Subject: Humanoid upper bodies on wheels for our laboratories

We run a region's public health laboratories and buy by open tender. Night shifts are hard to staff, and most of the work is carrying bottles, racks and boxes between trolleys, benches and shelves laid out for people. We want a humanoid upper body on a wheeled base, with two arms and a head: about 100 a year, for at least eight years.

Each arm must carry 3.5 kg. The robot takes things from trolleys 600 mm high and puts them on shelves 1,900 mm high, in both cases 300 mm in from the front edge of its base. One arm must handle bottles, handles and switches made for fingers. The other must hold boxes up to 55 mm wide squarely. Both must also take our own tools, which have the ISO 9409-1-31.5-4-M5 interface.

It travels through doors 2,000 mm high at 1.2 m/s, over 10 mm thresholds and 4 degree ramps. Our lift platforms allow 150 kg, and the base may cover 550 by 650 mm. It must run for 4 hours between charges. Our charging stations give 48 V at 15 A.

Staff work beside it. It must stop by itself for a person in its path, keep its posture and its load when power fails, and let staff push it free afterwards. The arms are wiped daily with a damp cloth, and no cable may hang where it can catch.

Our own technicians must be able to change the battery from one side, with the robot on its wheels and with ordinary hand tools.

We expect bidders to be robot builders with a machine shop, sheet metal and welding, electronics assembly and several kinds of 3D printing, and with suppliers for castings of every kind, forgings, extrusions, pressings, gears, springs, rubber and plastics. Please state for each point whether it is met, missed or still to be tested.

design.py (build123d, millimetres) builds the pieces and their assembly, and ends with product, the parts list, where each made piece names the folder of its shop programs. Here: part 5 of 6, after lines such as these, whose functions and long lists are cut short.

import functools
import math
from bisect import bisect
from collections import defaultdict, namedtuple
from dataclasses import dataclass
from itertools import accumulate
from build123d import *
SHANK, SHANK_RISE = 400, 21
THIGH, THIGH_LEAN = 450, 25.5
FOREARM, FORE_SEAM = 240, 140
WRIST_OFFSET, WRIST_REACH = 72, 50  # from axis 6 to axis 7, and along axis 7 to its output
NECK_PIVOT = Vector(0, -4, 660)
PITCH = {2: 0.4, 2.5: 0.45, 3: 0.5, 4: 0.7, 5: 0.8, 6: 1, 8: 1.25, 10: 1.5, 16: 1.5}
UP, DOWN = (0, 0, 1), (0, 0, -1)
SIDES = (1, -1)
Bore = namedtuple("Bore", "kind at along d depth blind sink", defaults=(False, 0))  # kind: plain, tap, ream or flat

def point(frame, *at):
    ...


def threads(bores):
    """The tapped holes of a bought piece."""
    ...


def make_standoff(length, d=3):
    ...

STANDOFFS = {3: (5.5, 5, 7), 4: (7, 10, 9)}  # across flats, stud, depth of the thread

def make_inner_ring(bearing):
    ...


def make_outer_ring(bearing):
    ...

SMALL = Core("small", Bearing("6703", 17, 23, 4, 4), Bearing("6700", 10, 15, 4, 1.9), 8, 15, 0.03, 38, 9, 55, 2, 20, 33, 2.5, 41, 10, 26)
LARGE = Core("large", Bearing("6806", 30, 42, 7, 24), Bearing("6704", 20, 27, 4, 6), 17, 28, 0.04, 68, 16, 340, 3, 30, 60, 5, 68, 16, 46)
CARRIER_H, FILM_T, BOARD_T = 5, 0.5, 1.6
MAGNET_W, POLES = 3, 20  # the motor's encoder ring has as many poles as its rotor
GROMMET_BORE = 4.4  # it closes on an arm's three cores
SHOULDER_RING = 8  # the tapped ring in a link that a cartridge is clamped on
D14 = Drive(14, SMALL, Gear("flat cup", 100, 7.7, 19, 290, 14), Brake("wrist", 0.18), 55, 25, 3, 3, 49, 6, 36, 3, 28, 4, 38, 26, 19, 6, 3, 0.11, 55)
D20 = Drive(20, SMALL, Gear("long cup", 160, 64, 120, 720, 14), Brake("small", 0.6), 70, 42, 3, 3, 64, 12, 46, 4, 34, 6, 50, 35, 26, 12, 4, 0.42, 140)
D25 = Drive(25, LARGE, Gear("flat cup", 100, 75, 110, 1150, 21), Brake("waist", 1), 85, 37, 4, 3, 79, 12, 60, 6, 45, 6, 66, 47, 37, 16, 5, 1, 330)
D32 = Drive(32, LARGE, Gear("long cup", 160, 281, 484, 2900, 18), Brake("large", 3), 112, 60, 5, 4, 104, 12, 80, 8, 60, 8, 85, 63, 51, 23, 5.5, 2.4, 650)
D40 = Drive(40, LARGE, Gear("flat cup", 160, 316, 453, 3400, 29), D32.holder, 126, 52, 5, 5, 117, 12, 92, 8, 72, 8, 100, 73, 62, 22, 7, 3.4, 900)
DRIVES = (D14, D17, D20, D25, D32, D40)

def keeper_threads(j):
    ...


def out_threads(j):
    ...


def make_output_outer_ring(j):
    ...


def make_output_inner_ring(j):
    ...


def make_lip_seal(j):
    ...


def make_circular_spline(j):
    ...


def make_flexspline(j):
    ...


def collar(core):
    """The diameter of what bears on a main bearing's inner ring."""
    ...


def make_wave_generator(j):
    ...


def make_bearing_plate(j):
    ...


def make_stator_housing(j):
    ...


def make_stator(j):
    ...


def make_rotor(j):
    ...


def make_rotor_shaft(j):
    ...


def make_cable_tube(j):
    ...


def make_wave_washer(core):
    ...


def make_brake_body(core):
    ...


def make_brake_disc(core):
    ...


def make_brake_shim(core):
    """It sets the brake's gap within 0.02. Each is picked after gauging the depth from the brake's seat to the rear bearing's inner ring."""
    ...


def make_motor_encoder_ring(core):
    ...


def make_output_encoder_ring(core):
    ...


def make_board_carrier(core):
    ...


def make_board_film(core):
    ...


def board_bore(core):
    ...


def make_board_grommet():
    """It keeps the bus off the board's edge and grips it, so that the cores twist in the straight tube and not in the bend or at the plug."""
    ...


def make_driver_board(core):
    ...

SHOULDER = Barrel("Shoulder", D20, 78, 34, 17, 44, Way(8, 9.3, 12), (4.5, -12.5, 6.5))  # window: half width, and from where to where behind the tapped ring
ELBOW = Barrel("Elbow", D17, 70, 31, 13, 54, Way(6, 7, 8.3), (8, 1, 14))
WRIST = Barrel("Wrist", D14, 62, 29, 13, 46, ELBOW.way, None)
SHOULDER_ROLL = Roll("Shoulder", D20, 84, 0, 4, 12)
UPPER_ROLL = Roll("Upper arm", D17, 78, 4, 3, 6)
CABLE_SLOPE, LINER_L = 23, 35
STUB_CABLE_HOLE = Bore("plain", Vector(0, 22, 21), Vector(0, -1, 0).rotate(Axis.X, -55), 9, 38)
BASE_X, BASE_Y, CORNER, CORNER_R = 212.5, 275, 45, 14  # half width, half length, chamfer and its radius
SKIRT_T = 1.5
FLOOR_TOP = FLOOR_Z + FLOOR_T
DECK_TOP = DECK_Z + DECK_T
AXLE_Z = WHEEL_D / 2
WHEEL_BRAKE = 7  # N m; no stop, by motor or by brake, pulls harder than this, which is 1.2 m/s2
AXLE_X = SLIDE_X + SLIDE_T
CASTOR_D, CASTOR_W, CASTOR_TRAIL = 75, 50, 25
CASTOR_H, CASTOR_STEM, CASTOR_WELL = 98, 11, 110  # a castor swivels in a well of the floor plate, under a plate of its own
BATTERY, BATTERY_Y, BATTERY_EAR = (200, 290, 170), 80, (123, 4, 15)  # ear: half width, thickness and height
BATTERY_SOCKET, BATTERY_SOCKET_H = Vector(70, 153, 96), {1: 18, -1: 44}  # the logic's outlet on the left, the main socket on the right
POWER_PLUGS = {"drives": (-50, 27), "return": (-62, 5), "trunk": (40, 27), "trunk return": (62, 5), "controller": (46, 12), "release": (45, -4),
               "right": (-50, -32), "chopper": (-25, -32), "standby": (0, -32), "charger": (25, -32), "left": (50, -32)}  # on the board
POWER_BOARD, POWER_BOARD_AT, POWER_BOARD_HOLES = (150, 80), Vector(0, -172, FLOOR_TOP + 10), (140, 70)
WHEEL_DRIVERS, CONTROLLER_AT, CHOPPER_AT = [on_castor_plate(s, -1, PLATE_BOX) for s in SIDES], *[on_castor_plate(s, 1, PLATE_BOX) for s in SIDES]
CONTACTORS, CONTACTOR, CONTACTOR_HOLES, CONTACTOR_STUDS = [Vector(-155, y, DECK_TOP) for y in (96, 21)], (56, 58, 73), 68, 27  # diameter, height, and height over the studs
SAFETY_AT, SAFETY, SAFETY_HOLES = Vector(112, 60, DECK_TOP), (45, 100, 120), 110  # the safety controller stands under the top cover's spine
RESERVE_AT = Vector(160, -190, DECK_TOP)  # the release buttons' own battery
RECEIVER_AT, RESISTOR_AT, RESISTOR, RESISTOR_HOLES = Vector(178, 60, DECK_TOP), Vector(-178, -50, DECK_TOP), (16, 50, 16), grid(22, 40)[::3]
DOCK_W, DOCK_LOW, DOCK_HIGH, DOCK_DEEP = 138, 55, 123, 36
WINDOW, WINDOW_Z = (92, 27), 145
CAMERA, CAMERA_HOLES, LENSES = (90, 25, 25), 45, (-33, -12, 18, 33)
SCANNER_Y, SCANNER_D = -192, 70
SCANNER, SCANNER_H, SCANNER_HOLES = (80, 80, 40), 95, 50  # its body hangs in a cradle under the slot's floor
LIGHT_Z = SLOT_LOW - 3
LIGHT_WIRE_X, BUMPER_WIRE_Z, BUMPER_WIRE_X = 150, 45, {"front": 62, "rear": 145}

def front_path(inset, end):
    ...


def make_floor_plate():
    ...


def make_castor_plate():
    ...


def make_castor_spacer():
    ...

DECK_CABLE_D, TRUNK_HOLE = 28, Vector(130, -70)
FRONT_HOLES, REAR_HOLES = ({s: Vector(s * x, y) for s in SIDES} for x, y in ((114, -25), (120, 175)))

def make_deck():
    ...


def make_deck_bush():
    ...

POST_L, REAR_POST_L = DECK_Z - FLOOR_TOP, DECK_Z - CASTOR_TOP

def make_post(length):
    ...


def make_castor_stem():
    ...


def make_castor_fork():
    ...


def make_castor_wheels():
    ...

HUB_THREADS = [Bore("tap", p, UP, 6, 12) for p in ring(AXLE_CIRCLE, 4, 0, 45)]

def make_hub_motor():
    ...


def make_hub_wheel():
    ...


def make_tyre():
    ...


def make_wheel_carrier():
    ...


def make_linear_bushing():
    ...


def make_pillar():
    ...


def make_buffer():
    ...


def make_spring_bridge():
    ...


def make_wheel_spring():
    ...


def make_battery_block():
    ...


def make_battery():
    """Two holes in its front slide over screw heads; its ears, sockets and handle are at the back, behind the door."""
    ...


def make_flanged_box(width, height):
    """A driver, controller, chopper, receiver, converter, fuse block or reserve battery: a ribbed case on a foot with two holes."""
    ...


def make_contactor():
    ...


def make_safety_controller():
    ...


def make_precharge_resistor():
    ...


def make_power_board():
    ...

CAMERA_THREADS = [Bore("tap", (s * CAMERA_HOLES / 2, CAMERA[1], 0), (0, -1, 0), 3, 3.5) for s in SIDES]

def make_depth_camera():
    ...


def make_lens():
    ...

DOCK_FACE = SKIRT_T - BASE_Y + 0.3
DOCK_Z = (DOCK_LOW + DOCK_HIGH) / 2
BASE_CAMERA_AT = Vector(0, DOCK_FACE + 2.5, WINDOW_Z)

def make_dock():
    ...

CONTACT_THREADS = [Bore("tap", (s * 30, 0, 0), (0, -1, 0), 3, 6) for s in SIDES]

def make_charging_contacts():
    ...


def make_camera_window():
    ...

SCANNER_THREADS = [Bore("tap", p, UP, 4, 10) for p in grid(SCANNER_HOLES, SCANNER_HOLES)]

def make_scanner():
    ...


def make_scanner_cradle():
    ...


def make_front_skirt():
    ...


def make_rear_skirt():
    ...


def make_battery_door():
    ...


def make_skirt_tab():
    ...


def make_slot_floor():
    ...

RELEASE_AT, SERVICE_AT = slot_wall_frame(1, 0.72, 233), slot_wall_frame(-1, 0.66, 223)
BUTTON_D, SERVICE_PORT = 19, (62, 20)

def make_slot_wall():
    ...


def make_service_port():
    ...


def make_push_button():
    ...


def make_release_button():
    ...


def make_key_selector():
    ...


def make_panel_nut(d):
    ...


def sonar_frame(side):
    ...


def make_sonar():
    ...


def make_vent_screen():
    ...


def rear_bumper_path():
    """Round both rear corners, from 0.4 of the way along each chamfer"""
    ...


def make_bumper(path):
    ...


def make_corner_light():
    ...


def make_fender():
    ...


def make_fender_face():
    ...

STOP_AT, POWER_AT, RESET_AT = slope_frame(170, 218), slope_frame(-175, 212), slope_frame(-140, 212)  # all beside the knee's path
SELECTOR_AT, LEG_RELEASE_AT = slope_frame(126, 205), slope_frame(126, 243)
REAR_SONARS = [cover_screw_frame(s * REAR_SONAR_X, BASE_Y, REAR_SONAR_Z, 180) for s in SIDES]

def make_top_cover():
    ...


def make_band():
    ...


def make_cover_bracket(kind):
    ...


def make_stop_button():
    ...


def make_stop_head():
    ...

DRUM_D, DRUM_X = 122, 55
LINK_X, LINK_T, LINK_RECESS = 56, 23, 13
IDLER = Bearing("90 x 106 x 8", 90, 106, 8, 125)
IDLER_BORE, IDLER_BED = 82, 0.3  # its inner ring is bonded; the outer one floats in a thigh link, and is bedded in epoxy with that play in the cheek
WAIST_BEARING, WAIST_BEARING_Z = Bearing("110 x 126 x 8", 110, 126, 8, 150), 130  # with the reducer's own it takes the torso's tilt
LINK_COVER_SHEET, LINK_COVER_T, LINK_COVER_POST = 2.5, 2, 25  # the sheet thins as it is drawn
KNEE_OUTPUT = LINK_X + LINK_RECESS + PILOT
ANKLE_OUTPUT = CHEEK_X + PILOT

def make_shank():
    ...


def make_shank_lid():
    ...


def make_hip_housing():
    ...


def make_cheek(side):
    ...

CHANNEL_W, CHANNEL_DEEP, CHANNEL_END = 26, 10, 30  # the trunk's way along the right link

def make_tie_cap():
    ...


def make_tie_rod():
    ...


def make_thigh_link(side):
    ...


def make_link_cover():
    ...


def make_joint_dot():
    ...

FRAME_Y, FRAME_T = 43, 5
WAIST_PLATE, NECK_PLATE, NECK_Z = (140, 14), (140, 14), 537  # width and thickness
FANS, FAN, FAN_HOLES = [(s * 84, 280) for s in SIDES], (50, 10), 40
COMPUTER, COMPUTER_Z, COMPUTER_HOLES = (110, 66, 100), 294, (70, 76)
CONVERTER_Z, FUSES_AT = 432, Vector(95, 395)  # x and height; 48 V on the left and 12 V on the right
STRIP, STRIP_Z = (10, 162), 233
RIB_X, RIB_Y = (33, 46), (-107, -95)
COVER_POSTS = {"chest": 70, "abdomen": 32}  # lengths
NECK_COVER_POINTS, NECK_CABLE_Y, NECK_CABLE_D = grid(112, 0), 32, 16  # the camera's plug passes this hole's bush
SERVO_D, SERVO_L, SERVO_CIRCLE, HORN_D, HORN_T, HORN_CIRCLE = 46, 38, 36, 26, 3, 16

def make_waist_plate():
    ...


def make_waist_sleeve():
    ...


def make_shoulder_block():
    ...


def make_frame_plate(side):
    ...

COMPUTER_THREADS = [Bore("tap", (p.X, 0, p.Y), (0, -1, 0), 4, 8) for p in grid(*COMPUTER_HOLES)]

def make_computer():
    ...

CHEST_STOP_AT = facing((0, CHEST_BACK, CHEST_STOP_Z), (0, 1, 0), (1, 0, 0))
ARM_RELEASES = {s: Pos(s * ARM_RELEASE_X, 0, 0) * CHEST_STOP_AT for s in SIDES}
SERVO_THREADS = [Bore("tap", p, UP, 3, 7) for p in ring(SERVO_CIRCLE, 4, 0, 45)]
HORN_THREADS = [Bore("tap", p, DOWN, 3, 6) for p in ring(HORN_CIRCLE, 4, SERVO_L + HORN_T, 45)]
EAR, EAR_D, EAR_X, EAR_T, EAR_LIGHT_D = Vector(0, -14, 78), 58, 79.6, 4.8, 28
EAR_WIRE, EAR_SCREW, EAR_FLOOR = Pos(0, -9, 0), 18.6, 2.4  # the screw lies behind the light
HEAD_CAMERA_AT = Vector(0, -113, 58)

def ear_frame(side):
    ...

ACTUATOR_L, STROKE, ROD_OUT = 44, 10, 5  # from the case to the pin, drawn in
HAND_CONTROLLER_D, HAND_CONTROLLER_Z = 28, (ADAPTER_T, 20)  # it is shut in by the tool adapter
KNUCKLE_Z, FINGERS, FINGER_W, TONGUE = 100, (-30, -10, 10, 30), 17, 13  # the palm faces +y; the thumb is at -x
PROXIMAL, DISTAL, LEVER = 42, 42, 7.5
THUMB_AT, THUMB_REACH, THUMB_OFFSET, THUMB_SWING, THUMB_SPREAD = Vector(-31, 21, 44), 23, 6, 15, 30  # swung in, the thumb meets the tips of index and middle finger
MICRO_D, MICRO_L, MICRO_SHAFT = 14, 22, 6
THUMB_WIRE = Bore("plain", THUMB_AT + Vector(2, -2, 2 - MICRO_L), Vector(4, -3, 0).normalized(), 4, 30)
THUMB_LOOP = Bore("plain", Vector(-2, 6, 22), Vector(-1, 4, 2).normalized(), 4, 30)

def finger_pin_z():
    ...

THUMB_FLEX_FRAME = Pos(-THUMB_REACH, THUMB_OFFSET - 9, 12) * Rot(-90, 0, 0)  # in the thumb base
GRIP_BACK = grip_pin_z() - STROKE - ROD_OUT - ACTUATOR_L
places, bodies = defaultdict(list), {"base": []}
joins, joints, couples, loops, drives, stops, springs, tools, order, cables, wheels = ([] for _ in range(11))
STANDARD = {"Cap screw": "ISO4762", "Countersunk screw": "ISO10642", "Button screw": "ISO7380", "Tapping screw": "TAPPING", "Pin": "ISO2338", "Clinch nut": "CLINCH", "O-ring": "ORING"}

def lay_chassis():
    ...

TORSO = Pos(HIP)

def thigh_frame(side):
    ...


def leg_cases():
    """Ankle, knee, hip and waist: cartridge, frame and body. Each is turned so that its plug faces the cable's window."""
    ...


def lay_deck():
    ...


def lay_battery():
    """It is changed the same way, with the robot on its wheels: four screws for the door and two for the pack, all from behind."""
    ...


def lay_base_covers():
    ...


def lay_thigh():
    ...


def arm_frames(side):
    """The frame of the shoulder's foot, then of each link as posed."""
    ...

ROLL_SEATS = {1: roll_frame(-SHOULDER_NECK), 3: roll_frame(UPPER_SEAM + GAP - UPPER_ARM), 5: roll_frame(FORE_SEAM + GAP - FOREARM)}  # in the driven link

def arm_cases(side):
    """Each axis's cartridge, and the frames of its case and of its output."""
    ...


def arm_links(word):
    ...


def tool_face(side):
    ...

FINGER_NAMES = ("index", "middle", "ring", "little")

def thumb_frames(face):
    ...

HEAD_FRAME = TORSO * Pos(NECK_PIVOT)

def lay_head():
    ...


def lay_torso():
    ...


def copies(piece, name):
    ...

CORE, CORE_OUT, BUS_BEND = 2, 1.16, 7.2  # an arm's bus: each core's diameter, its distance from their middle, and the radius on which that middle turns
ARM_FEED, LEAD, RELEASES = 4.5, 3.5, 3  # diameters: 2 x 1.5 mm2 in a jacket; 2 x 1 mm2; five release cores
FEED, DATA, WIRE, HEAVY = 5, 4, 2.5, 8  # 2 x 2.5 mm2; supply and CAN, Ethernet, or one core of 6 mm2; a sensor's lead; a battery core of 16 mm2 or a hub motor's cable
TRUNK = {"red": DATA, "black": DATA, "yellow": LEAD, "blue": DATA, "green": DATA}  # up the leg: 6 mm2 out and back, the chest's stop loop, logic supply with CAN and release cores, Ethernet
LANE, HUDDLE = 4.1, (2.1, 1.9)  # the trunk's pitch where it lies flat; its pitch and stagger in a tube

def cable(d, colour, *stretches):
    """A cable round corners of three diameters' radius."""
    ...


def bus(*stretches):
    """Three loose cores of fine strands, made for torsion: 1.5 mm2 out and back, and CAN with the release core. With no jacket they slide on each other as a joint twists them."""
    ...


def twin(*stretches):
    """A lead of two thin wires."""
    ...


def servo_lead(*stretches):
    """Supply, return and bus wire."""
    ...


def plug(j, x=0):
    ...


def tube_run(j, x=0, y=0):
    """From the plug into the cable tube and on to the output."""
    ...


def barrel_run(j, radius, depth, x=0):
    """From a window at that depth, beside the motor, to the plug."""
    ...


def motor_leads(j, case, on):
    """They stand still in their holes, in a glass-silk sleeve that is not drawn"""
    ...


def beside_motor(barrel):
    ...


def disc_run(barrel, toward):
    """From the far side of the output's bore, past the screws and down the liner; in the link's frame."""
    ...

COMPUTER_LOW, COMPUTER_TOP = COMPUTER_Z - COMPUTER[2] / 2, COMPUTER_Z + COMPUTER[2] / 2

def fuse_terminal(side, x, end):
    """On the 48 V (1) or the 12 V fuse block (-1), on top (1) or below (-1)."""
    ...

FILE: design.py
def arm_cables(side, word):
    f, links, case = arm_frames(side), arm_links(word), {k: c for k, (_, c, _) in arm_cases(side).items()}
    fuse, z = fuse_terminal(1, -4 - 4 * side, 1), 499 - 3 * side
    cable(ARM_FEED, "black", ("torso", TORSO, fuse, (fuse.X, fuse.Y, z), (side * 12, fuse.Y, z), (side * 12, -32, z), (side * 40, -32, 440)), ("torso", case[1], (0, -34, plug(D20).Z), plug(D20)))
    cable(WIRE, "blue", ("torso", TORSO, (side * 30, -12, COMPUTER_TOP), (side * 30, -12, 395)), ("torso", case[1], plug(D20, 4) - Vector(0, 0, 20), plug(D20, 4)))
    button, over = back_of(ARM_RELEASES[side], 26), 500
    cable(WIRE, "white", ("torso", TORSO, button[0], button[1] - Vector(0, 8, 0), (button[1].X, button[1].Y - 8, over), (side * 15, button[1].Y - 8, over), (side * 15, 15, over), (side * 40, 0, 425)),
          ("torso", case[1], plug(D20, -4 * side) + Vector(0, 4, -20), plug(D20, -4 * side) + Vector(0, 4, 0)))
    for k, barrel, roll, seat in ((2, SHOULDER, SHOULDER_ROLL, ROLL_SEATS[1]), (4, ELBOW, UPPER_ROLL, ROLL_SEATS[3])):
        j, after = barrel.drive, arm_cases(side)[k + 1][0]
        window = barrel_run(j, beside_motor(barrel), j.seat + SHOULDER_RING + barrel.window[2] - (3 if barrel is SHOULDER else 6))
        bus((links[k - 2], case[k - 1], *tube_run(roll.drive)[:2]), (links[k - 1], f[k - 1] * seat, (0, 0, 7)), (links[k - 1], case[k], *window))
        bus((links[k - 1], case[k], *tube_run(j)[:2]), (links[k], f[k], *disc_run(barrel, 1)), (links[k], case[k + 1], plug(after) - Vector(0, 0, 9), plug(after)))
    bus((links[4], case[5], *tube_run(D14)[:2]), (links[5], f[5], (0, 0, FORE_SEAM - FOREARM + 14), *disc_run(WRIST, -1)[::-1]), (links[6], case[6], *tube_run(D14)[1::-1]))
    r, hole = beside_motor(WRIST), STUB_CABLE_HOLE
    bends = [hole.at + hole.along * ((z - hole.at.Z) / hole.along.Z) for z in (r, WRIST_OFFSET - r)]
    bus((links[6], case[6], plug(D14), (0, -r, plug(D14).Z)), (links[6], f[6], *bends), (links[6], case[7], (0, -r, plug(D14).Z), plug(D14)))
    tool_cables(side, links, case[7])


def tool_cables(side, links, case):
    face, hand = tool_face(side), links[7]
    bus((links[6], case, *tube_run(D14)[:2]), (hand, face, (0, 0, GRIP_BACK if side > 0 else HAND_CONTROLLER_Z[0])))
    if side > 0:
        return
    back, top = finger_pin_z() - ROD_OUT - ACTUATOR_L, HAND_CONTROLLER_Z[1]
    for k, x in enumerate(FINGERS):
        y = -LEVER + 1.2 * (1 if k in (1, 2) else -1)
        servo_lead((hand, face, (x / 10, y, top), (x / 10, y, back - 7.5), (x, y, back - 7.5), (x, y, back)))
    way_in = THUMB_WIRE.at + THUMB_WIRE.along * THUMB_WIRE.depth
    servo_lead((hand, face, (way_in.X, way_in.Y, top), way_in, THUMB_WIRE.at + THUMB_WIRE.along * 5))
    ends = [THUMB_LOOP.at + THUMB_LOOP.along * run for run in ((top - THUMB_LOOP.at.Z) / THUMB_LOOP.along.Z, THUMB_LOOP.depth)]
    servo_lead((hand, face, *ends, THUMB_AT + Vector(-7, 14, -6)), ("thumb base", thumb_frames(face)[0] * THUMB_FLEX_FRAME, (2, 12, -4), (0, 12, -MICRO_L - 7), (0, 0, -MICRO_L - 7), (0, 0, -MICRO_L)))


def power_plug(name, z=None):
    """A plug on the power board, or the point at that height over it."""
    at = POWER_BOARD_AT + Vector(*POWER_PLUGS[name], BOARD_T + 2)
    return Vector(at.X, at.Y, z or at.Z)


def stud(k, end, toward):
    """The lug on contactor k's rear (1) or front (-1) stud, on the side toward that point."""
    at = CONTACTORS[k] + Vector(0, end * CONTACTOR_STUDS / 2, CONTACTOR[1] + 8)
    return at + Vector(toward[0] - at.X, toward[1] - at.Y).normalized() * 6.5


def safety_input(k, end, z, out=33):
    """Up from that height, so far out from the safety controller's front (-1) or rear (1) step, and down into its terminal k."""
    x, y, top = SAFETY_AT.X + 4 * k, SAFETY_AT.Y + end * (SAFETY[1] / 2 - 8), DECK_TOP + SAFETY[2] - 10
    return [(x, y + end * out, z), (x, y + end * out, top), (x, y, top), (x, y, top - 15)]


def heel_run(x, depth, lane):
    """From a drum's window at that depth, round the stator housing's heel and beside the brake to the plug."""
    slant, radius = D32.housing_d / 2 + D32.brake - 0.5, (LARGE.brake_d + 3 + IDLER_BORE) / 4
    return [(x, -DRUM_D / 2 - 2, -depth), (x, depth - slant, -depth), *barrel_run(D32, radius, slant - radius, lane)]


def slack_loop(y, sweep):
    """From the right link's channel round a tie rod, toward a plug that lies so many degrees on."""
    middle, z, count = 21, LINK_T - CHANNEL_DEEP + 4, round(sweep / 55)
    turn = (sweep - 50) / count
    corners = [Vector((middle + y) / math.cos(math.radians(turn / 2)), 0, z + k).rotate(Axis.Z, 30 + turn * (k + 0.5)) for k in range(count)]
    return [(2 * middle * math.cos(math.pi / 6) - (middle - y) * math.tan(math.pi / 6), y, z), *corners]


def trunk_cables():
    (ankle, knee, hip, waist), up, right, riser = [case for _, case, _ in leg_cases()], TRUNK_HOLE, thigh_frame(-1), BATTERY[0] / 2 + 5
    from_board = lambda name, z, corner: [power_plug(name), power_plug(name, z), (*corner, z)]
    from_controller = lambda x, z: [*controller_input(x, -16, z)[::-1], (riser, 130, z)]
    to_fuses = lambda x: [(x, -33, 236), (x, -33, 255), (x, -60, 300), (x, -60, 337 - x), (FUSES_AT.X + x - 2, -60, 337 - x), fuse_terminal(1, x - 2, -1)]
    stop = point(CHEST_STOP_AT, 0, 0, -37)
    ends = {"red": (from_board("trunk", 168, (93, -132)), to_fuses(0)), "black": (from_board("trunk return", 162, (99, -135)), to_fuses(4)),
            "yellow": (safety_input(3, -1, 362)[::-1], [(64, 25, 228), (64, 25, 360), (0, 20, 440), (0, 20, 490), (0, stop.Y, 490), (0, stop.Y, stop.Z + 8)]),
            "blue": (from_controller(0, 200), [(-2.6, -8, 232), (-2.6, -8, COMPUTER_LOW)]), "green": (from_controller(6, 205), [(1.5, 6, COMPUTER_LOW)])}
    for k, (colour, d) in zip(range(2, -3, -1), TRUNK.items()):
        (start, end), lane, x, y = ends[colour], k * LANE, k * HUDDLE[0], (-1) ** k * HUDDLE[1]
        deck = [(riser, up.Y - lane, Vector(start[-1]).Z), (riser, up.Y - lane, 225), (up.X, up.Y - lane, 250), (up.X, up.Y - lane, 320 - lane / 2)]
        cable(d, colour, ("base", Pos(), *start, *([] if colour == "yellow" else deck)), ("base", ankle, (x, y, up.X - ANKLE_OUTPUT)), ("shank", ankle, *tube_run(D40, x, y)[1::-1]))
        cable(d, colour, ("shank", ankle, *barrel_run(D40, 38, 117, lane)[::-1], (lane, -100, -117)), ("shank", knee, *heel_run(-lane, 104, -lane)))
        cable(d, colour, ("shank", knee, plug(D32, -x)), ("thigh", right, *slack_loop(lane, 270 + THIGH_LEAN - SHANK_RISE)[::-1]),
              ("thigh", right * Pos(THIGH, 0, 0) * Rot(0, 0, 180), *slack_loop(-lane, 180 + THIGH_LEAN)), ("hip", hip, plug(D32, x)))
        cable(d, colour, ("hip", hip, *heel_run(x, 110 + y, lane)[:0:-1]), ("hip", waist, (x, KNEE_OUTPUT - 110 - y, plug(D25).Z), plug(D25, x)))
        cable(d, colour, ("hip", waist, *tube_run(D25, x, y)[:2]), ("torso", waist, (x, y, 24)), ("torso", TORSO, *end))


def base_run(d, colour, *corners):
    cable(d, colour, ("base", Pos(), *corners))


def back_of(frame, deep, x=0):
    """Out of the back of a part in a panel."""
    return [point(frame, x, 0, -deep), point(frame, x, 0, -deep - 12)]


def controller_input(x, y, z):
    """From that height down into the base controller's top."""
    at = CONTROLLER_AT + Vector(x, y, 44)
    return [Vector(at.X, at.Y, z), at]


def battery_socket(side, *offset):
    return Vector(side * BATTERY_SOCKET.X, BATTERY_Y + BATTERY_SOCKET.Y, FLOOR_TOP + BATTERY_SOCKET.Z) + Vector(offset)

def power_cables():
    """Only the pack's own leads enter its bay and hatch; all others pass beside it, or over its top."""
    red, standby, black = [battery_socket(-1, -15, 1, z) for z in (12, 0, -12)]
    rear, front, lug = REAR_HOLES[-1] + Vector(3, 2), FRONT_HOLES[-1], stud(0, 1, (0, 0)).Z
    base_run(HEAVY, "red", red, (-113, red.Y, red.Z), (rear.X, rear.Y, red.Z), (rear.X, rear.Y, lug), stud(0, 1, tuple(rear)))
    base_run(HEAVY, "red", stud(0, -1, tuple(CONTACTORS[1])), stud(1, 1, tuple(CONTACTORS[0])))
    base_run(HEAVY, "red", stud(1, -1, tuple(front)), (front.X, front.Y, lug), (front.X, front.Y, 190), (front.X, -105, 190), power_plug("drives", 190), power_plug("drives"))
    base_run(HEAVY, "black", black, (-112, black.Y, black.Z), (-112, -130, black.Z), power_plug("return", black.Z), power_plug("return"))
    base_run(FEED, "red", standby, (-106, standby.Y, standby.Z), (-106, -150, standby.Z), (-70, -190, 152), power_plug("standby", 152), power_plug("standby"))
    for end, x in ((1, RESISTOR_AT.X), (-1, -198)):
        at = RESISTOR_AT + Vector(0, end * RESISTOR[1] / 2, RESISTOR[2] / 2)
        beside = (x, CONTACTORS[1].Y - end * CONTACTOR_STUDS / 2, lug)
        base_run(CORE, "red", at, at + Vector(0, end * 10, 0), (x, at.Y + end * 10, lug - 10), beside, stud(1, -end, beside))
    base_run(FEED, "red", (0, DOCK_FACE + DOCK_DEEP, DOCK_Z), (0, -220, DOCK_Z), (-12, -220, 128), power_plug("charger", 135), power_plug("charger"))
    base_run(FEED, "red", power_plug("chopper"), power_plug("chopper", 130), (-80, -190, 130), (-119, -165, 176), (-119, 140, 176), CHOPPER_AT + Vector(0, 0, 66), CHOPPER_AT + Vector(0, 0, 40))
    for s, word, at in zip(SIDES, ("left", "right"), WHEEL_DRIVERS):
        base_run(FEED, "red", power_plug(word), power_plug(word, 165), (at.X, at.Y - 16, 165), at + Vector(0, -16, 36))
        cable(HEAVY, "orange", ("base", Pos(), at + Vector(0, 25, 24), at + Vector(0, 45, 24), (s * 110, -110, 140)), (f"{word} wheel carrier", Pos(), (s * 110, 0, 140), (s * 110, 0, AXLE_Z), (s * (AXLE_X - 2), 0, AXLE_Z)))
    base_run(LEAD, "red", battery_socket(1, 15, 0, 0), battery_socket(1, 38, -2, 0), *controller_input(-15, 16, 182))
    base_run(LEAD, "black", power_plug("controller"), power_plug("controller", 150), (112, -140, 150), (112, -100, 174), (112, 165, 174), *controller_input(-15, -6, 174))
    hole, switch = REAR_HOLES[-1] + Vector(-7, 5), battery_socket(-1, 0, 0, BATTERY_SOCKET_H[-1] / 2)
    base_run(WIRE, "grey", *back_of(POWER_AT, 26), (hole.X, hole.Y, DECK_TOP + 14), (hole.X, hole.Y, 225), (-112, switch.Y, 225), (switch.X, switch.Y, 225), switch)


def release_cables():
    """The rail loops from button to button; what each lets through goes to its own axes only."""
    hole, lane, ankle = FRONT_HOLES[1] + Vector(7, 4), 146, leg_cases()[0][1]
    base_run(WIRE, "white", power_plug("release"), power_plug("release", 140), (85, -185, 140), (121, -140, 196), (121, -40, 196), (121, -15, 214), *back_of(RELEASE_AT, 26, -4)[::-1])
    base_run(WIRE, "white", *back_of(RELEASE_AT, 26, 4), (170, -12, 224), (170, -20, 195), WHEEL_DRIVERS[0] + Vector(15, 12, 85), WHEEL_DRIVERS[0] + Vector(15, 12, 36))
    base_run(WIRE, "white", *back_of(RELEASE_AT, 26), (hole.X, hole.Y, 240), (hole.X, hole.Y, 290), (lane, 0, 290), (lane, 200, 290), *back_of(LEG_RELEASE_AT, 26, 3)[::-1])
    base_run(WIRE, "white", *back_of(LEG_RELEASE_AT, 26, -3), *back_of(SELECTOR_AT, 43, -3)[::-1])
    base_run(WIRE, "white", RESERVE_AT + Vector(-10, 25, 30), RESERVE_AT + Vector(-10, 40, 30), (114, -120, 290), (114, -33, 290), (114, -33, 246), *[point(RELEASE_AT, 0, 5, -deep) for deep in (38, 26)])
    cable(RELEASES, "white", ("base", Pos(), *back_of(SELECTOR_AT, 43, 3), (lane, 150, 315), (lane, -90, 315)), ("base", ankle, (0, -5.3, TRUNK_HOLE.X - ANKLE_OUTPUT)), ("shank", ankle, *tube_run(D40, 0, -5.3)[1::-1]))


def signal_cables():
    left, right = [at + Vector(-s * 15, 0, 36) for s, at in zip(SIDES, WHEEL_DRIVERS)]
    base_run(WIRE, "blue", *controller_input(14, -16, 180)[::-1], (118, 130, 180), (118, -140, 180), (left.X, left.Y + 8, 180), left + Vector(0, 8, 0))
    base_run(WIRE, "blue", left, (left.X, left.Y, 159), (right.X, right.Y, 159), right)
    back = SCANNER_Y + SCANNER[1] / 2
    sensors = ((10, back, 180), (10, back + 10, 180), (88, back + 10, 184)), (BASE_CAMERA_AT + Vector(0, CAMERA[1], 0), (0, -215, WINDOW_Z), (75, -215, WINDOW_Z), (90, -185, 150), (104, -155, 188))
    lights = [((s * LIGHT_WIRE_X, -BASE_Y, LIGHT_Z - 1), (s * LIGHT_WIRE_X, -255, LIGHT_Z - 1), (110 + 4 * s, -240, 196)) for s in SIDES[::-1]]
    for k, start in enumerate((*sensors, *lights)):
        lane, z = 110 + 3.5 * k, 188
        corners = *start, (lane, -115, z), (lane, 208 - 3.5 * k, z), *controller_input(-10 + 6 * k, 13 - 3.5 * k, z)
        base_run(WIRE, "grey", *corners) if k < len(sensors) else twin(("base", Pos(), *corners))
    over_deck = [(x, REAR_HOLES[1].Y - 9, z) for x, z in ((-124, 215), (-124, 284), (116, 284), (116, 215))]
    for x, frame, deep, corners in ((0, SERVICE_AT, 18, [(-135, 0, 258), (-110, 60, 258), (140, 205, 258)]), (16, sonar_frame(1), 16, []), (8, sonar_frame(-1), 16, over_deck)):
        base_run(WIRE, "grey", *back_of(frame, deep), *corners, *controller_input(x, 18, 200))


def safety_cables():
    """Each has its own terminals in the safety controller; the chest's stop comes down the trunk."""
    flat = DECK_TOP + 2
    coils = [([at + Vector(CONTACTOR[0] / 2, 0, 12), (x, at.Y, at.Z + 12)], x) for at, x in zip(CONTACTORS[::-1], (-90, -100))]
    for k, (start, x) in enumerate((*coils, (back_of(RESET_AT, 26), -135), (back_of(REAR_SONARS[1], 16), -142)), -4):
        rise = safety_input(k, 1, flat, 49 + 4 * k)
        base_run(WIRE, "yellow", *start, (x, rise[0][1], flat), *rise)
    wall = BASE_Y - SKIRT_T - 2.2
    bumper = [(BUMPER_WIRE_X["rear"], y, z) for y, z in ((BASE_Y, BUMPER_WIRE_Z), (BASE_Y - 9, BUMPER_WIRE_Z), (wall, 92), (wall, 190))]
    for k, start in ((1, controller_input(-8, -16, 222)[::-1]), (2, [*bumper, (165, 262, 215), (165, 215, 228)])):
        x, y = SAFETY_AT.X + 4 * k + 2, REAR_HOLES[1].Y + 2
        base_run(WIRE, "yellow", *start, (x, y, 222 + 8 * (k - 1)), (x, y, 300), *safety_input(k, 1, 315))
    base_run(WIRE, "yellow", *back_of(REAR_SONARS[0], 16), (112, 225, 284), (112, 160, 300), *safety_input(0, 1, 315))
    base_run(WIRE, "yellow", *back_of(STOP_AT, 43), (150, 140, 325), *safety_input(4, 1, 335))
    receiver = RECEIVER_AT + Vector(0, -16, 24)
    base_run(WIRE, "yellow", receiver, receiver + Vector(0, 0, 30), *safety_input(5, -1, 335, 24))
    back, x = SCANNER_Y + SCANNER[1] / 2, BUMPER_WIRE_X["front"]
    scanner = [(0, back, 190), (0, back + 15, 190), (88, back + 15, 196)]
    bumper = [(x, -BASE_Y, BUMPER_WIRE_Z), (x, -228, BUMPER_WIRE_Z), (x, -228, 185), (110, -150, 196)]
    for k, start in enumerate((scanner, bumper)):
        rise = safety_input(k, -1, 196, 45)
        base_run(WIRE, "yellow", *start, (rise[0][0], -110, 196), *rise)


def torso_cables():
    low, y = CONVERTER_Z - 28, -60
    run = lambda d, colour, *corners: cable(d, colour, ("torso", TORSO, *corners))
    run(LEAD, "blue", (-7, -8, COMPUTER_LOW), (-7, -8, 228), (-7, -33, 228), (-7, -33, 255), (-6, y, 300), (-6, y, low))
    run(DATA, "red", (-25, y, CONVERTER_Z + 8), (-FUSES_AT.X, y, CONVERTER_Z + 8), fuse_terminal(-1, 0, 1))
    run(DATA, "black", fuse_terminal(-1, 8, -1), fuse_terminal(-1, 8, -2.4), (-16, y, 314), (-16, FRAME_Y - COMPUTER[1], 314))
    twin(("torso", TORSO, fuse_terminal(-1, -8, -1), fuse_terminal(-1, -8, -2), (-12, -76, 335), (0, -80, STRIP_Z - 70), (0, RIB_Y[0] + 1.1, STRIP_Z - 70)))
    for s, (x, z) in zip(SIDES, FANS):
        start = fuse_terminal(-1, 2 * s, -1) + Vector(0, 4, 0)
        twin(("torso", TORSO, start, (start.X, start.Y, 346), (x - s * 6, start.Y, 346), (x - s * 6, start.Y, z + FAN[0] / 2)))
    fuse, pan, hole = fuse_terminal(1, 8, 1), NECK_PIVOT.Y, NECK_PIVOT.Y + NECK_CABLE_Y + 1
    run(WIRE, "black", fuse, (fuse.X, y, 509), (0, y, 509), (0, pan - 2.5, 509), (0, pan - 2.5, NECK_Z))
    run(WIRE, "blue", (2.5, pan + 1, COMPUTER_TOP), (2.5, pan + 1, NECK_Z))
    cable(WIRE, "black", ("torso", TORSO, (-2.3, pan + 1, NECK_Z), (-2.3, pan + 1, 508), (-2.3, hole, 508), (-2.3, hole, 560), (-2.3, hole, 590)), ("neck", HEAD_FRAME, (-28, 23, -42), (-33, 0, -18), (-33, 0, 0), (-SERVO_L / 2, 0, 0)))
    cable(LEAD, "blue", ("torso", TORSO, (2, hole, COMPUTER_TOP), (2, hole, 560), (2, hole, 600)), ("neck", HEAD_FRAME, (0, 30, -25), (0, 30, 25)),
          ("head", HEAD_FRAME, (0, -20, 36), (0, -60, HEAD_CAMERA_AT.Z), HEAD_CAMERA_AT + Vector(0, CAMERA[1], 0)))
    for s in SIDES:
        fuse, z = fuse_terminal(-1, -9 - 1.5 * s, 1), 487 + 1.5 * s
        twin(("torso", TORSO, fuse, (fuse.X, y, z), (s * 7, y, z), (s * 7, hole - 4, z), (s * 1.2, hole - 4, 515), (s * 1.2, hole - 4, 560), (s * 6, hole, 590)), ("neck", HEAD_FRAME, (s * 5, 30, -25), (s * 5, 30, 25)),
             ("head", HEAD_FRAME, (s * 8, -10, 36)), ("head", HEAD_FRAME * ear_frame(s) * EAR_WIRE, (0, 0, -30), (0, 0, EAR_T - 1)))


def lay_cables():
    for j, case, on in leg_cases():
        motor_leads(j, case, on)
    for side, word in zip(SIDES, ("left", "right")):
        for k, (j, case, _) in arm_cases(side).items():
            motor_leads(j, case, arm_links(word)[6 if k == 6 else k - 1])
        arm_cables(side, word)
    for lay in (power_cables, release_cables, signal_cables, safety_cables, trunk_cables, torso_cables):
        lay()


SILVER, RED, DARK, BLACK = "#b4b8c8 paint", "#a81c28 paint", "#46464a paint", "black plastic"
ANODISED = "#1c1c1e anodised"
ALUMINIUM, CAST, STEEL, SHEET = "aluminium 6061-T6", "aluminium A356", "mild steel S235", "steel DC01"


def made(material, finish, *names, **more):
    return {name: {"folder": name.lower().replace(" ", "_"), "material": material, "finish": finish, **more} for name in names}


def bought(unit, material, finish, grams, **more):
    """grams: of each piece of the unit, by its name."""
    return {name: {"bought": unit, "material": material, "finish": finish, "grams": round(g, 1), **more} for name, g in grams.items()}


def male(d, pitch, length):
    return [{"male": True, "d": d, "pitch": pitch, "from": (0, 0, 0), "to": (0, 0, -length)}]


def standoff(name, length, d=3):
    key, stud, thread = STANDOFFS[d]
    end, pitch = ("male-female", PITCH[d]) if d == 3 else ("with a thread-forming stud for plastics", -1.4)
    return bought(f"hexagon standoff M{d} x {length}, {end}", "brass", "brass", {name: length * key * key / 150}, threads=male(d, pitch, stud) + threads([Bore("tap", (0, 0, length), DOWN, d, thread)]))


def drive_pieces(j):
    core, gear, n = j.core, j.gear, j.holder.name
    reducer = f"strain wave reducer with crossed roller bearing, {gear.cup}, size {j.size}, {gear.ratio} to 1, {gear.mean_nm} N m mean, {gear.peak_nm} N m peak"
    motor = f"frameless torque motor {j.stator} x {j.stack}, {POLES} poles, 48 V, {j.motor_nm} N m"
    brake = f"permanent-magnet power-off brake {j.holder.nm} N m, 24 V, bore {core.bearing.bore}, {core.brake_d} x {core.brake_h}"
    rings = j.split / j.length
    shares = {"Output bearing outer ring": 0.45 * rings, "Flexspline": 0.03, "Wave generator": 0.14}
    return {**bought(reducer, "alloy steel", "steel", {f"{part} {j.size}": share * gear.grams for part, share in shares.items()}),
            **bought(reducer, "alloy steel", "steel", {f"Circular spline {j.size}": (0.83 - 1.1 * rings) * gear.grams}, threads=threads(keeper_threads(j))),
            **bought(reducer, "bearing steel", "bright steel", {f"Output bearing inner ring {j.size}": 0.65 * rings * gear.grams}, threads=threads(out_threads(j))),
            **bought(reducer, "rubber NBR", "black rubber", {f"Lip seal {j.size}": j.size / 15}),
            **bought(motor, "laminated steel and potted copper", "copper", {f"Stator {j.size}": 0.82 * j.motor_grams}),
            **bought(motor, "steel with neodymium magnets", "nickel", {f"Rotor {j.size}": 0.18 * j.motor_grams}),
            **bought(brake, "steel", "blackened steel", {f"Brake {n}": 0.9 * core.brake_grams, f"Brake disc {n}": 0.1 * core.brake_grams}),
            **made(ALUMINIUM, "aluminium", f"Stator housing {j.size}", f"Bearing plate {j.size}"), **made("alloy steel 42CrMo4", "steel", f"Rotor shaft {j.size}"), **made("stainless steel 304", "stainless steel", f"Cable tube {j.size}")}


def bearing_pieces(b):
    unit = f"thin section ball bearing {b.name}, {b.bore} x {b.d} x {b.width}, two contact seals"  # in a cartridge they keep the gear's grease from motor and brake
    return bought(unit, "bearing steel", "bright steel", {f"Bearing {b.name} inner ring": 0.35 * b.grams, f"Bearing {b.name} outer ring": 0.65 * b.grams})


def core_pieces(core):
    n, bore = core.name, core.bearing.bore
    return {**bearing_pieces(core.bearing), **bearing_pieces(core.tail),
            **bought(f"wave washer for a {core.bearing.d} bearing seat, 1.6 high when free", "spring steel", "steel", {f"Wave washer {n}": bore / 60}),
            **bought(f"magnetic encoder ring with hub, bore {bore}, {core.magnet} across, {POLES} poles on its face, N42SH", "neodymium magnet on stainless steel", "nickel", {f"Motor encoder ring {n}": core.magnet**2 / 130}),
            **bought(f"magnetic encoder ring with hub, bore {core.tail.bore}, absolute, two poles across, N42SH", "neodymium magnet on stainless steel", "nickel", {f"Output encoder ring {n}": bore / 7}),
            **bought(f"shim ring {bore} x {collar(core):g}, from a set of 0.2 to 1 in steps of 0.02", "spring steel", "steel", {f"Brake shim {n}": bore / 85}),
            **made(ALUMINIUM, "aluminium", f"Board carrier {n}"), **made("PET", "white plastic", f"Board film {n}"), **made("FR4", "green", f"Driver board {n}")}


def all_pieces():
    standard = {name: {"bought": f"{STANDARD[kind]} {size}", **({"finish": "zinc steel"} if kind == "Countersunk screw" else {})} for name in places for kind, _, size in [name.rpartition(" ")] if kind in STANDARD}
    castor, hub_servo = f"twin-wheel swivel castor {CASTOR_D}, steel fork, {CASTOR_H} high, stem M10, 100 kg", f"hub servo motor wheel 170, 48 V, 20 N m, with encoder and a power-off brake of {WHEEL_BRAKE} N m"
    camera_unit, stop = "stereo depth camera 90 x 25 x 25, USB-C at the back, 5 V 2 W", "mushroom emergency stop switch, M22, latching, two opening contacts"
    servo, micro, screw = "geared servo actuator 46 mm, 48 V, 3 N m, CAN, with absolute encoder", "micro geared servo 14 mm, 12 V, one-wire bus, 0.5 N m, self-locking", "micro linear servo actuator, lead screw, 12 V, one-wire bus, 70 N, stroke 10"
    return {
        **{name: entry for j in DRIVES for name, entry in drive_pieces(j).items()}, **core_pieces(SMALL), **core_pieces(LARGE), **bearing_pieces(IDLER), **bearing_pieces(WAIST_BEARING), **standard,
        **made(STEEL, DARK, "Floor plate", "Castor plate", "Deck"), **made(STEEL, "zinc steel", "Side cover bracket", "Rear cover bracket"),
        **made(SHEET, "#c8cbd8 paint", "Front skirt", "Rear skirt", "Skirt tab", "Battery door"), **made(SHEET, "#303033 paint", "Slot floor", "Slot wall", "Scanner cradle", "Vent screen"),
        **made(ALUMINIUM, "aluminium", "Post", "Rear post", "Castor spacer", "Wheel carrier", "Spring bridge", "Battery block", "Tie rod", "Tie cap", "Left cheek", "Right cheek", "Waist sleeve", "Waist plate"),
        **made(ALUMINIUM, "aluminium", "Shoulder block", "Neck plate", "Neck yoke", "Front frame plate", "Rear frame plate", "Shoulder hub", "Upper arm hub", "Forearm hub"),
        **made("hardened shaft steel", "bright steel", "Pillar"), **made("spring steel", "steel", "Wheel spring"), **made("FR4", "green", "Power board"),
        **made("ABS", "#c8cbd8 paint", "Top cover"), **made("ABS", SILVER, "Link cover"), **made("aluminium 5052-H32", "#c8cbd8 paint", "Wheel cover face"),
        **made("aluminium 5052-H32", DARK, "Shank lid"), **made("aluminium 5052-H32", "aluminium", "Head bracket"), **made("acrylic", "#505054 plastic", "Camera window"),
        **made(CAST, DARK, "Shank"), **made("aluminium 7075-T6", SILVER, "Left thigh link", "Right thigh link"),
        **made(CAST, SILVER, "Hip housing", "Shoulder link", "Upper arm", "Elbow link", "Forearm", "Wrist link", "Left wrist block", "Right wrist block"),
        **made(ALUMINIUM, "#dcdfec paint", "Shoulder disc cap"), **made(ALUMINIUM, SILVER, "Elbow disc cap", "Wrist disc cap", "Shoulder barrel cap", "Elbow barrel cap", "Wrist barrel cap", "Tool flange"),
        "Wrist top cap": {"folder": "wrist_barrel_cap", "material": ALUMINIUM, "finish": "#4a2428 paint"},
        **made(ALUMINIUM, ANODISED, "Upper arm seam ring", "Forearm seam ring", "Tool adapter", "Guide link"), **made("aluminium 7075-T6", ANODISED, "Driving link"),
        **made("PC-ABS", RED, "Front chest", "Rear chest"), **made("PC-ABS", SILVER, "Front abdomen", "Rear abdomen"),
        **made("PA12", RED, "Helmet", "Wheel cover", "Left grille", "Right grille", "Left side grille", "Right side grille"), **made("PA12", "#c87872 paint", "Joint dot"),
        **made("PA12", SILVER, "Visor"), **made("PA12", "#8c8c8c paint", "Neck cover"), **made("PA12", "#2a2a2c paint", "Face cover", "Dock"), **made("aluminium 5052-H32", "#55555a paint", "Band"),
        **made("PA12", BLACK, "Palm", "Palm cover", "Proximal bone", "Distal bone", "Thumb base", "Thumb", "Gripper body", "Jaw"), **made("stainless steel 304", "stainless steel", "Finger coupler"), **made("rubber", "black rubber", "Jaw pad", "Finger pad", "Palm pad"),
        **bought(castor, "zinc steel", "zinc steel", {"Castor stem": 70}, threads=male(10, 1.5, -CASTOR_STEM)), **bought(castor, "zinc steel", "zinc steel", {"Castor fork": 200}), **bought(castor, "polyurethane on nylon", "#3c3c3c plastic", {"Castor wheels": 190}),
        **bought(hub_servo, "steel and copper", "steel", {"Hub motor": 2500}, threads=threads(HUB_THREADS)), **bought(hub_servo, "aluminium", "aluminium", {"Hub wheel": 1300}), **bought(hub_servo, "polyurethane", "#303030 rubber", {"Tyre": 370}),
        **bought("cable bush for a 12 hole", "PA6", BLACK, {"Cable bush": 0.3}), **bought(f"cable bush for a {DECK_CABLE_D} hole", "PA6", BLACK, {"Deck bush": 2}),
        **bought(f"cable bush for a {NECK_CABLE_D} hole", "PA6", BLACK, {"Neck bush": 0.4}), **bought(f"grommet for a {board_bore(SMALL)} hole in {BOARD_T} sheet, bore {GROMMET_BORE}", "silicone", "grey rubber", {"Board grommet": 0.2}),
        **bought(f"liner tube {ELBOW.way.d} x 0.5, {LINER_L} long", "PA6", "white plastic", {"Cable liner": 0.4}), **bought(f"liner tube {SHOULDER.way.d} x 0.5, {LINER_L} long", "PA6", "white plastic", {"Shoulder cable liner": 0.5}),
        **bought("linear ball bushing KH1630, 16 x 24 x 30, with wipers", "bearing steel", "steel", {"Linear bushing": 28}), **bought("buffer washer 16.5 x 30 x 2, 90 Shore A", "polyurethane", "#c8a040 plastic", {"Buffer washer": 1.2}),
        **bought("lithium iron phosphate battery pack 48 V 45 Ah with protection board, thermistor, switch input, a 120 A socket with an 80 A fuse, a 20 A fused charging pair and a 5 A fused outlet", "cells in a steel case", "#24487c paint", {"Battery": 17000}),
        **bought("servo driver 48 V 20 A for a hub motor, CAN, with a brake output on its own supply", "aluminium", "black paint", {"Wheel driver": 250}),
        **bought("two-channel safety controller 45 x 100 x 120 with screw lugs, 20 inputs, reset, contactor monitoring, four outputs with off-delay, 24 V 5 W", "plastic", "yellow plastic", {"Safety controller": 320}),
        **bought("sealed DC contactor 80 x 56 x 73, one pole, 150 A, with mirror contact, coil 24 V 3 W", "plastic and copper", BLACK, {"Safety contactor": 460}),
        **bought("wirewound resistor in an aluminium case, 22 ohm 50 W", "aluminium", "brass", {"Precharge resistor": 32}),
        **bought("radio stop receiver, two safety outputs, 24 V 2 W, sold with its hand-held stop button", "plastic", "yellow plastic", {"Stop receiver": 120}),
        **bought("lithium iron phosphate reserve battery 48 V 0.5 Ah with charger, protection board and a 3 A fuse", "plastic", BLACK, {"Reserve battery": 400}),
        **bought("brake chopper 56 V with a resistor of 2 ohm, 50 W, 1.5 kW for 1 s", "aluminium", "aluminium", {"Brake chopper": 220}),
        **bought("base controller with inertial sensor, USB 3 host and four-port Ethernet switch, 24 V 15 W", "aluminium", "grey paint", {"Base controller": 260}),
        **bought("DC converter 48 V to 12 V, 150 W", "aluminium", "aluminium", {"Converter": 260}), **bought("fuse block 58 V with 100 A studs and three blade fuses: 20 A, 20 A, 3 A", "plastic and brass", BLACK, {"Fuse block": 45}),
        **bought("fuse block 32 V with four mini blade fuses: 7.5 A, 2 A, 1 A, 1 A", "plastic and brass", BLACK, {"Fuse block 12 V": 45}),
        **bought("embedded computer with graphics processor, Ethernet and WLAN, 12 V 60 W", "aluminium", "dark grey paint", {"Computer": 1100}, threads=threads(COMPUTER_THREADS)),
        **bought("axial fan 50 x 50 x 10, 12 V 1 W", "plastic", BLACK, {"Fan": 18}),
        **bought(camera_unit, "aluminium", SILVER, {"Depth camera": 72}, threads=threads(CAMERA_THREADS)), **bought(camera_unit, "glass", BLACK, {"Camera lens": 0.3}),
        **bought("safety laser scanner 80 x 80 x 95, 270 degrees, 5 m field, two safety outputs, Ethernet, 24 V 6 W", "aluminium and plastic", "#202022 plastic", {"Laser scanner": 800}, threads=threads(SCANNER_THREADS)),
        **bought("charging socket 48 V 15 A with blocking diode", "plastic and brass", BLACK, {"Charging contacts": 45}, threads=threads(CONTACT_THREADS)),
        **bought("panel socket block, network and USB", "plastic", "#3c3c44 plastic", {"Service port": 25}), **bought("safety contact edge 17 x 9, self-adhesive", "rubber EPDM", "#48484a rubber", {"Bumper": 90}),
        **bought("safety contact edge 17 x 9, 410 long, self-adhesive", "rubber EPDM", "#48484a rubber", {"Rear bumper": 65}),
        **bought("push button 19 mm in a high guard, momentary, two closing contacts in series, 48 V 5 A", "stainless steel", "#48484a paint", {"Release button": 26}, threads=male(BUTTON_D, 1, 14)),
        **bought("key selector switch M22, off and four positions, key free only when off, 48 V 5 A", "pa6", BLACK, {"Key selector": 55}, threads=male(22, 1.5, 13)),
        **bought("ultrasonic sensor M20, 24 V", "plastic", "grey plastic", {"Sonar": 14}, threads=male(20, 1, 15)), **bought("push button 19 mm, momentary, 48 V 5 A", "stainless steel", "#48484a paint", {"Push button": 18}, threads=male(BUTTON_D, 1, 14)),
        **bought(stop, "pa6", "yellow plastic", {"Stop button": 42}, threads=male(22, 1.5, 13)), **bought(stop, "pa6", "red plastic", {"Stop button head": 14}),
        **{name: entry for d, p in ((BUTTON_D, 1), (20, 1), (22, 1.5)) for name, entry in bought(f"panel nut M{d} x {p}", "brass", "nickel", {f"Panel nut M{d}": 4}, threads=[{**male(d, p, 3)[0], "male": False}]).items()},
        **standoff("Board standoff", 10), **standoff("Cover standoff", LINK_COVER_POST), **standoff("Chest post", COVER_POSTS["chest"], 4), **standoff("Abdomen post", COVER_POSTS["abdomen"], 4),
        **bought("LED light strip 5 mm, 12 V 0.5 W, self-adhesive", "silicone", "#b4e0e0 plastic", {"Corner light": 1}), **bought("LED light bar 162 x 10, 12 V 1 W", "PC", "#96c0c8 plastic", {"Light strip": 5}),
        **bought("LED disc light 28 mm, 12 V 0.2 W", "PC", "#96d2aa plastic", {"Ear light": 2}),
        **bought(servo, "aluminium", "black paint", {"Neck servo": 150}, threads=threads(SERVO_THREADS)), **bought(servo, "steel", "steel", {"Neck servo output": 30}, threads=threads(HORN_THREADS)),
        **bought(micro, "steel", "steel", {"Thumb servo": 14, "Thumb servo shaft": 1.3}), **bought(screw, "steel", "steel", {"Linear actuator": 19, "Linear actuator rod": 2.5}),
        **bought("linear servo actuator 24 x 44, self-locking screw, 48 V, CAN, 800 N, stroke 10", "steel", "steel", {"Gripper actuator": 100, "Gripper actuator rod": 4}),
        **bought("potted six-channel servo controller, 48 V and CAN in, 12 V 2 A out", "epoxy", BLACK, {"Hand controller": 9}),
    }


def both_arms(**axes):
    return {f"{word} arm {axis[-1]}": angle for axis, angle in axes.items() for word in ("left", "right")}


def show():
    grip = {"gripper": -7, **dict.fromkeys(FINGER_NAMES, 6.5), "thumb swing": 60, "thumb bend": 4}
    moves = (({"roll": 200, "neck tilt": 12}, 1.1),
             ({"ankle": 7, "knee": 2, "hip": 4, **both_arms(axis1=-30, axis2=-6, axis4=-28, axis6=25), "left arm 7": 60, "right arm 7": 80}, 1.4),
             (grip, 1.8),
             ({"ankle": 42, "knee": -62, "hip": 20, "waist": 60, "neck pan": 30, "neck tilt": -8, **both_arms(axis1=-45, axis2=-28, axis3=20, axis5=25, axis6=55)}, 2.2),
             (dict.fromkeys(grip, 0), 1.8))
    pose, scenes = {drive["joint"]: 0 for drive in drives if "wheel" not in drive["joint"]}, []
    for move, seconds in moves:
        pose = {**pose, **move}
        scenes.append({"move": pose, "seconds": seconds})
    return scenes


if __name__ == "__main__":
    for lay in (lay_chassis, lay_deck, lay_base_covers, lay_battery, lay_thigh, lay_torso, lay_head, lay_cables):
        lay()
    assembly = Compound(children=[
        *copies(make_floor_plate(), "Floor plate"),  # Floor plate
        *copies(make_castor_plate(), "Castor plate"),  # Castor plate
        *copies(make_castor_spacer(), "Castor spacer"),  # Castor spacer
        *copies(make_castor_stem(), "Castor stem"),  # Castor stem
        *copies(make_castor_fork(), "Castor fork"),  # Castor fork
        *copies(make_castor_wheels(), "Castor wheels"),  # Castor wheels
        *copies(make_pillar(), "Pillar"),  # Pillar
        *copies(make_buffer(), "Buffer washer"),  # Buffer washer
        *copies(make_wheel_carrier(), "Wheel carrier"),  # Wheel carrier
        *copies(make_linear_bushing(), "Linear bushing"),  # Linear bushing
        *copies(make_hub_motor(), "Hub motor"),  # Hub motor
        *copies(make_hub_wheel(), "Hub wheel"),  # Hub wheel
        *copies(make_tyre(), "Tyre"),  # Tyre
        *copies(make_wheel_spring(), "Wheel spring"),  # Wheel spring
        *copies(make_spring_bridge(), "Spring bridge"),  # Spring bridge
        *copies(make_battery_block(), "Battery block"),  # Battery block
        *copies(make_flanged_box(50, 36), "Wheel driver"),  # Wheel driver
        *copies(make_contactor(), "Safety contactor"),  # Safety contactor
        *copies(make_safety_controller(), "Safety controller"),  # Safety controller
        *copies(make_precharge_resistor(), "Precharge resistor"),  # Precharge resistor
        *copies(make_flanged_box(46, 44), "Base controller"),  # Base controller
        *copies(make_flanged_box(40, 40), "Brake chopper"),  # Brake chopper
        *copies(make_standoff(10), "Board standoff"),  # Board standoff
        *copies(make_power_board(), "Power board"),  # Power board
        *copies(make_dock(), "Dock"),  # Dock
        *copies(make_depth_camera(), "Depth camera"),  # Depth camera
        *copies(make_lens(), "Camera lens"),  # Camera lens
        *copies(make_charging_contacts(), "Charging contacts"),  # Charging contacts
        *copies(make_deck(), "Deck"),  # Deck
        *copies(make_deck_bush(), "Deck bush"),  # Deck bush
        *copies(make_shank(), "Shank"),  # Shank
        *copies(make_stator_housing(D40), "Stator housing 40"),  # Stator housing 40
        *copies(make_stator(D40), "Stator 40"),  # Stator 40
        *copies(make_wave_washer(LARGE), "Wave washer large"),  # Wave washer large
        *copies(make_rotor_shaft(D40), "Rotor shaft 40"),  # Rotor shaft 40
        *copies(make_rotor(D40), "Rotor 40"),  # Rotor 40
        *copies(make_inner_ring(LARGE.bearing), "Bearing 6806 inner ring"),  # Bearing 6806 inner ring
        *copies(make_outer_ring(LARGE.bearing), "Bearing 6806 outer ring"),  # Bearing 6806 outer ring
        *copies(make_inner_ring(LARGE.tail), "Bearing 6704 inner ring"),  # Bearing 6704 inner ring
        *copies(make_outer_ring(LARGE.tail), "Bearing 6704 outer ring"),  # Bearing 6704 outer ring
        *copies(make_bearing_plate(D40), "Bearing plate 40"),  # Bearing plate 40
        *copies(make_wave_generator(D40), "Wave generator 40"),  # Wave generator 40
        *copies(make_brake_body(LARGE), "Brake large"),  # Brake large
        *copies(make_brake_disc(LARGE), "Brake disc large"),  # Brake disc large
        *copies(make_brake_shim(LARGE), "Brake shim large"),  # Brake shim large
        *copies(make_circular_spline(D40), "Circular spline 40"),  # Circular spline 40
        *copies(make_output_outer_ring(D40), "Output bearing outer ring 40"),  # Output bearing outer ring 40
        *copies(make_lip_seal(D40), "Lip seal 40"),  # Lip seal 40
        *copies(make_output_inner_ring(D40), "Output bearing inner ring 40"),  # Output bearing inner ring 40
        *copies(make_flexspline(D40), "Flexspline 40"),  # Flexspline 40
        *copies(make_cable_tube(D40), "Cable tube 40"),  # Cable tube 40
        *copies(make_motor_encoder_ring(LARGE), "Motor encoder ring large"),  # Motor encoder ring large
        *copies(make_output_encoder_ring(LARGE), "Output encoder ring large"),  # Output encoder ring large
        *copies(make_board_carrier(LARGE), "Board carrier large"),  # Board carrier large
        *copies(make_board_film(LARGE), "Board film large"),  # Board film large
        *copies(make_driver_board(LARGE), "Driver board large"),  # Driver board large
        *copies(make_inner_ring(IDLER), "Bearing 90 x 106 x 8 inner ring"),  # Bearing 90 x 106 x 8 inner ring
        *copies(make_outer_ring(IDLER), "Bearing 90 x 106 x 8 outer ring"),  # Bearing 90 x 106 x 8 outer ring
        *copies(make_shank_lid(), "Shank lid"),  # Shank lid
        *copies(make_cheek(1), "Left cheek"),  # Left cheek
        *copies(make_cheek(-1), "Right cheek"),  # Right cheek
        *copies(make_post(POST_L), "Post"),  # Post
        *copies(make_post(REAR_POST_L), "Rear post"),  # Rear post
        *copies(make_cover_bracket("side"), "Side cover bracket"),  # Side cover bracket
        *copies(make_cover_bracket("rear"), "Rear cover bracket"),  # Rear cover bracket
        *copies(make_flanged_box(40, 24), "Stop receiver"),  # Stop receiver
        *copies(make_flanged_box(56, 80), "Reserve battery"),  # Reserve battery
        *copies(make_rear_skirt(), "Rear skirt"),  # Rear skirt
        *copies(make_skirt_tab(), "Skirt tab"),  # Skirt tab
        *copies(make_vent_screen(), "Vent screen"),  # Vent screen
        *copies(make_sonar(), "Sonar"),  # Sonar
        *copies(make_panel_nut(20), "Panel nut M20"),  # Panel nut M20
        *copies(make_fender(), "Wheel cover"),  # Wheel cover
        *copies(make_fender_face(), "Wheel cover face"),  # Wheel cover face
        *copies(make_front_skirt(), "Front skirt"),  # Front skirt
        *copies(make_slot_floor(), "Slot floor"),  # Slot floor
        *copies(make_slot_wall(), "Slot wall"),  # Slot wall
        *copies(make_scanner(), "Laser scanner"),  # Laser scanner
        *copies(make_scanner_cradle(), "Scanner cradle"),  # Scanner cradle
        *copies(make_push_button(), "Push button"),  # Push button
        *copies(make_release_button(), "Release button"),  # Release button
        *copies(make_key_selector(), "Key selector"),  # Key selector
        *copies(make_panel_nut(19), "Panel nut M19"),  # Panel nut M19
        *copies(make_service_port(), "Service port"),  # Service port
        *copies(make_camera_window(), "Camera window"),  # Camera window
        *copies(make_bumper(front_path(-9, -192)), "Bumper"),  # Bumper
        *copies(make_bumper(rear_bumper_path()), "Rear bumper"),  # Rear bumper
        *copies(make_corner_light(), "Corner light"),  # Corner light
        *copies(make_top_cover(), "Top cover"),  # Top cover
        *copies(make_stop_button(), "Stop button"),  # Stop button
        *copies(make_stop_head(), "Stop button head"),  # Stop button head
        *copies(make_panel_nut(22), "Panel nut M22"),  # Panel nut M22
        *copies(make_band(), "Band"),  # Band
        *copies(make_battery(), "Battery"),  # Battery

        *copies(make_battery_door(), "Battery door"),  # Battery door
        *copies(make_stator_housing(D32), "Stator housing 32"),  # Stator housing 32
        *copies(make_stator(D32), "Stator 32"),  # Stator 32
        *copies(make_rotor_shaft(D32), "Rotor shaft 32"),  # Rotor shaft 32
        *copies(make_rotor(D32), "Rotor 32"),  # Rotor 32
        *copies(make_bearing_plate(D32), "Bearing plate 32"),  # Bearing plate 32
        *copies(make_wave_generator(D32), "Wave generator 32"),  # Wave generator 32
        *copies(make_circular_spline(D32), "Circular spline 32"),  # Circular spline 32
        *copies(make_output_outer_ring(D32), "Output bearing outer ring 32"),  # Output bearing outer ring 32
        *copies(make_lip_seal(D32), "Lip seal 32"),  # Lip seal 32
        *copies(make_output_inner_ring(D32), "Output bearing inner ring 32"),  # Output bearing inner ring 32
        *copies(make_flexspline(D32), "Flexspline 32"),  # Flexspline 32
        *copies(make_cable_tube(D32), "Cable tube 32"),  # Cable tube 32
        *copies(make_thigh_link(1), "Left thigh link"),  # Left thigh link
        *copies(make_hip_housing(), "Hip housing"),  # Hip housing
        *copies(make_stator_housing(D25), "Stator housing 25"),  # Stator housing 25
        *copies(make_stator(D25), "Stator 25"),  # Stator 25
        *copies(make_rotor_shaft(D25), "Rotor shaft 25"),  # Rotor shaft 25
        *copies(make_rotor(D25), "Rotor 25"),  # Rotor 25
        *copies(make_bearing_plate(D25), "Bearing plate 25"),  # Bearing plate 25
        *copies(make_wave_generator(D25), "Wave generator 25"),  # Wave generator 25
        *copies(make_brake_body(LARGE), "Brake waist"),  # Brake waist
        *copies(make_brake_disc(LARGE), "Brake disc waist"),  # Brake disc waist
        *copies(make_circular_spline(D25), "Circular spline 25"),  # Circular spline 25
        *copies(make_output_outer_ring(D25), "Output bearing outer ring 25"),  # Output bearing outer ring 25
        *copies(make_lip_seal(D25), "Lip seal 25"),  # Lip seal 25
        *copies(make_output_inner_ring(D25), "Output bearing inner ring 25"),  # Output bearing inner ring 25
        *copies(make_flexspline(D25), "Flexspline 25"),  # Flexspline 25
        *copies(make_cable_tube(D25), "Cable tube 25"),  # Cable tube 25
        *copies(make_inner_ring(WAIST_BEARING), "Bearing 110 x 126 x 8 inner ring"),  # Bearing 110 x 126 x 8 inner ring
        *copies(make_outer_ring(WAIST_BEARING), "Bearing 110 x 126 x 8 outer ring"),  # Bearing 110 x 126 x 8 outer ring
        *copies(make_tie_rod(), "Tie rod"),  # Tie rod
        *copies(make_thigh_link(-1), "Right thigh link"),  # Right thigh link
        *copies(make_tie_cap(), "Tie cap"),  # Tie cap
        *copies(make_standoff(LINK_COVER_POST), "Cover standoff"),  # Cover standoff
        *copies(make_link_cover(), "Link cover"),  # Link cover
        *copies(make_joint_dot(), "Joint dot"),  # Joint dot
        *copies(make_waist_sleeve(), "Waist sleeve"),  # Waist sleeve
        *copies(make_waist_plate(), "Waist plate"),  # Waist plate
        *copies(make_frame_plate(1), "Rear frame plate"),  # Rear frame plate
        *copies(make_computer(), "Computer"),  # Computer
        *copies(make_shoulder_block(), "Shoulder block"),  # Shoulder block
        *copies(make_stator_housing(D20), "Stator housing 20"),  # Stator housing 20
        *copies(make_stator(D20), "Stator 20"),  # Stator 20
        *copies(make_wave_washer(SMALL), "Wave washer small"),  # Wave washer small
        *copies(make_rotor_shaft(D20), "Rotor shaft 20"),  # Rotor shaft 20
        *copies(make_rotor(D20), "Rotor 20"),  # Rotor 20
        *copies(make_inner_ring(SMALL.bearing), "Bearing 6703 inner ring"),  # Bearing 6703 inner ring
        *copies(make_outer_ring(SMALL.bearing), "Bearing 6703 outer ring"),  # Bearing 6703 outer ring
        *copies(make_inner_ring(SMALL.tail), "Bearing 6700 inner ring"),  # Bearing 6700 inner ring
        *copies(make_outer_ring(SMALL.tail), "Bearing 6700 outer ring"),  # Bearing 6700 outer ring
        *copies(make_bearing_plate(D20), "Bearing plate 20"),  # Bearing plate 20
        *copies(make_wave_generator(D20), "Wave generator 20"),  # Wave generator 20
        *copies(make_brake_body(SMALL), "Brake small"),  # Brake small
        *copies(make_brake_disc(SMALL), "Brake disc small"),  # Brake disc small
        *copies(make_circular_spline(D20), "Circular spline 20"),  # Circular spline 20
        *copies(make_output_outer_ring(D20), "Output bearing outer ring 20"),  # Output bearing outer ring 20
        *copies(make_lip_seal(D20), "Lip seal 20"),  # Lip seal 20
        *copies(make_output_inner_ring(D20), "Output bearing inner ring 20"),  # Output bearing inner ring 20
        *copies(make_flexspline(D20), "Flexspline 20"),  # Flexspline 20
        *copies(make_cable_tube(D20), "Cable tube 20"),  # Cable tube 20
        *copies(make_motor_encoder_ring(SMALL), "Motor encoder ring small"),  # Motor encoder ring small
        *copies(make_output_encoder_ring(SMALL), "Output encoder ring small"),  # Output encoder ring small
        *copies(make_board_carrier(SMALL), "Board carrier small"),  # Board carrier small
        *copies(make_board_film(SMALL), "Board film small"),  # Board film small
        *copies(make_driver_board(SMALL), "Driver board small"),  # Driver board small
        *copies(make_board_grommet(), "Board grommet"),  # Board grommet
        *copies(make_brake_shim(SMALL), "Brake shim small"),  # Brake shim small
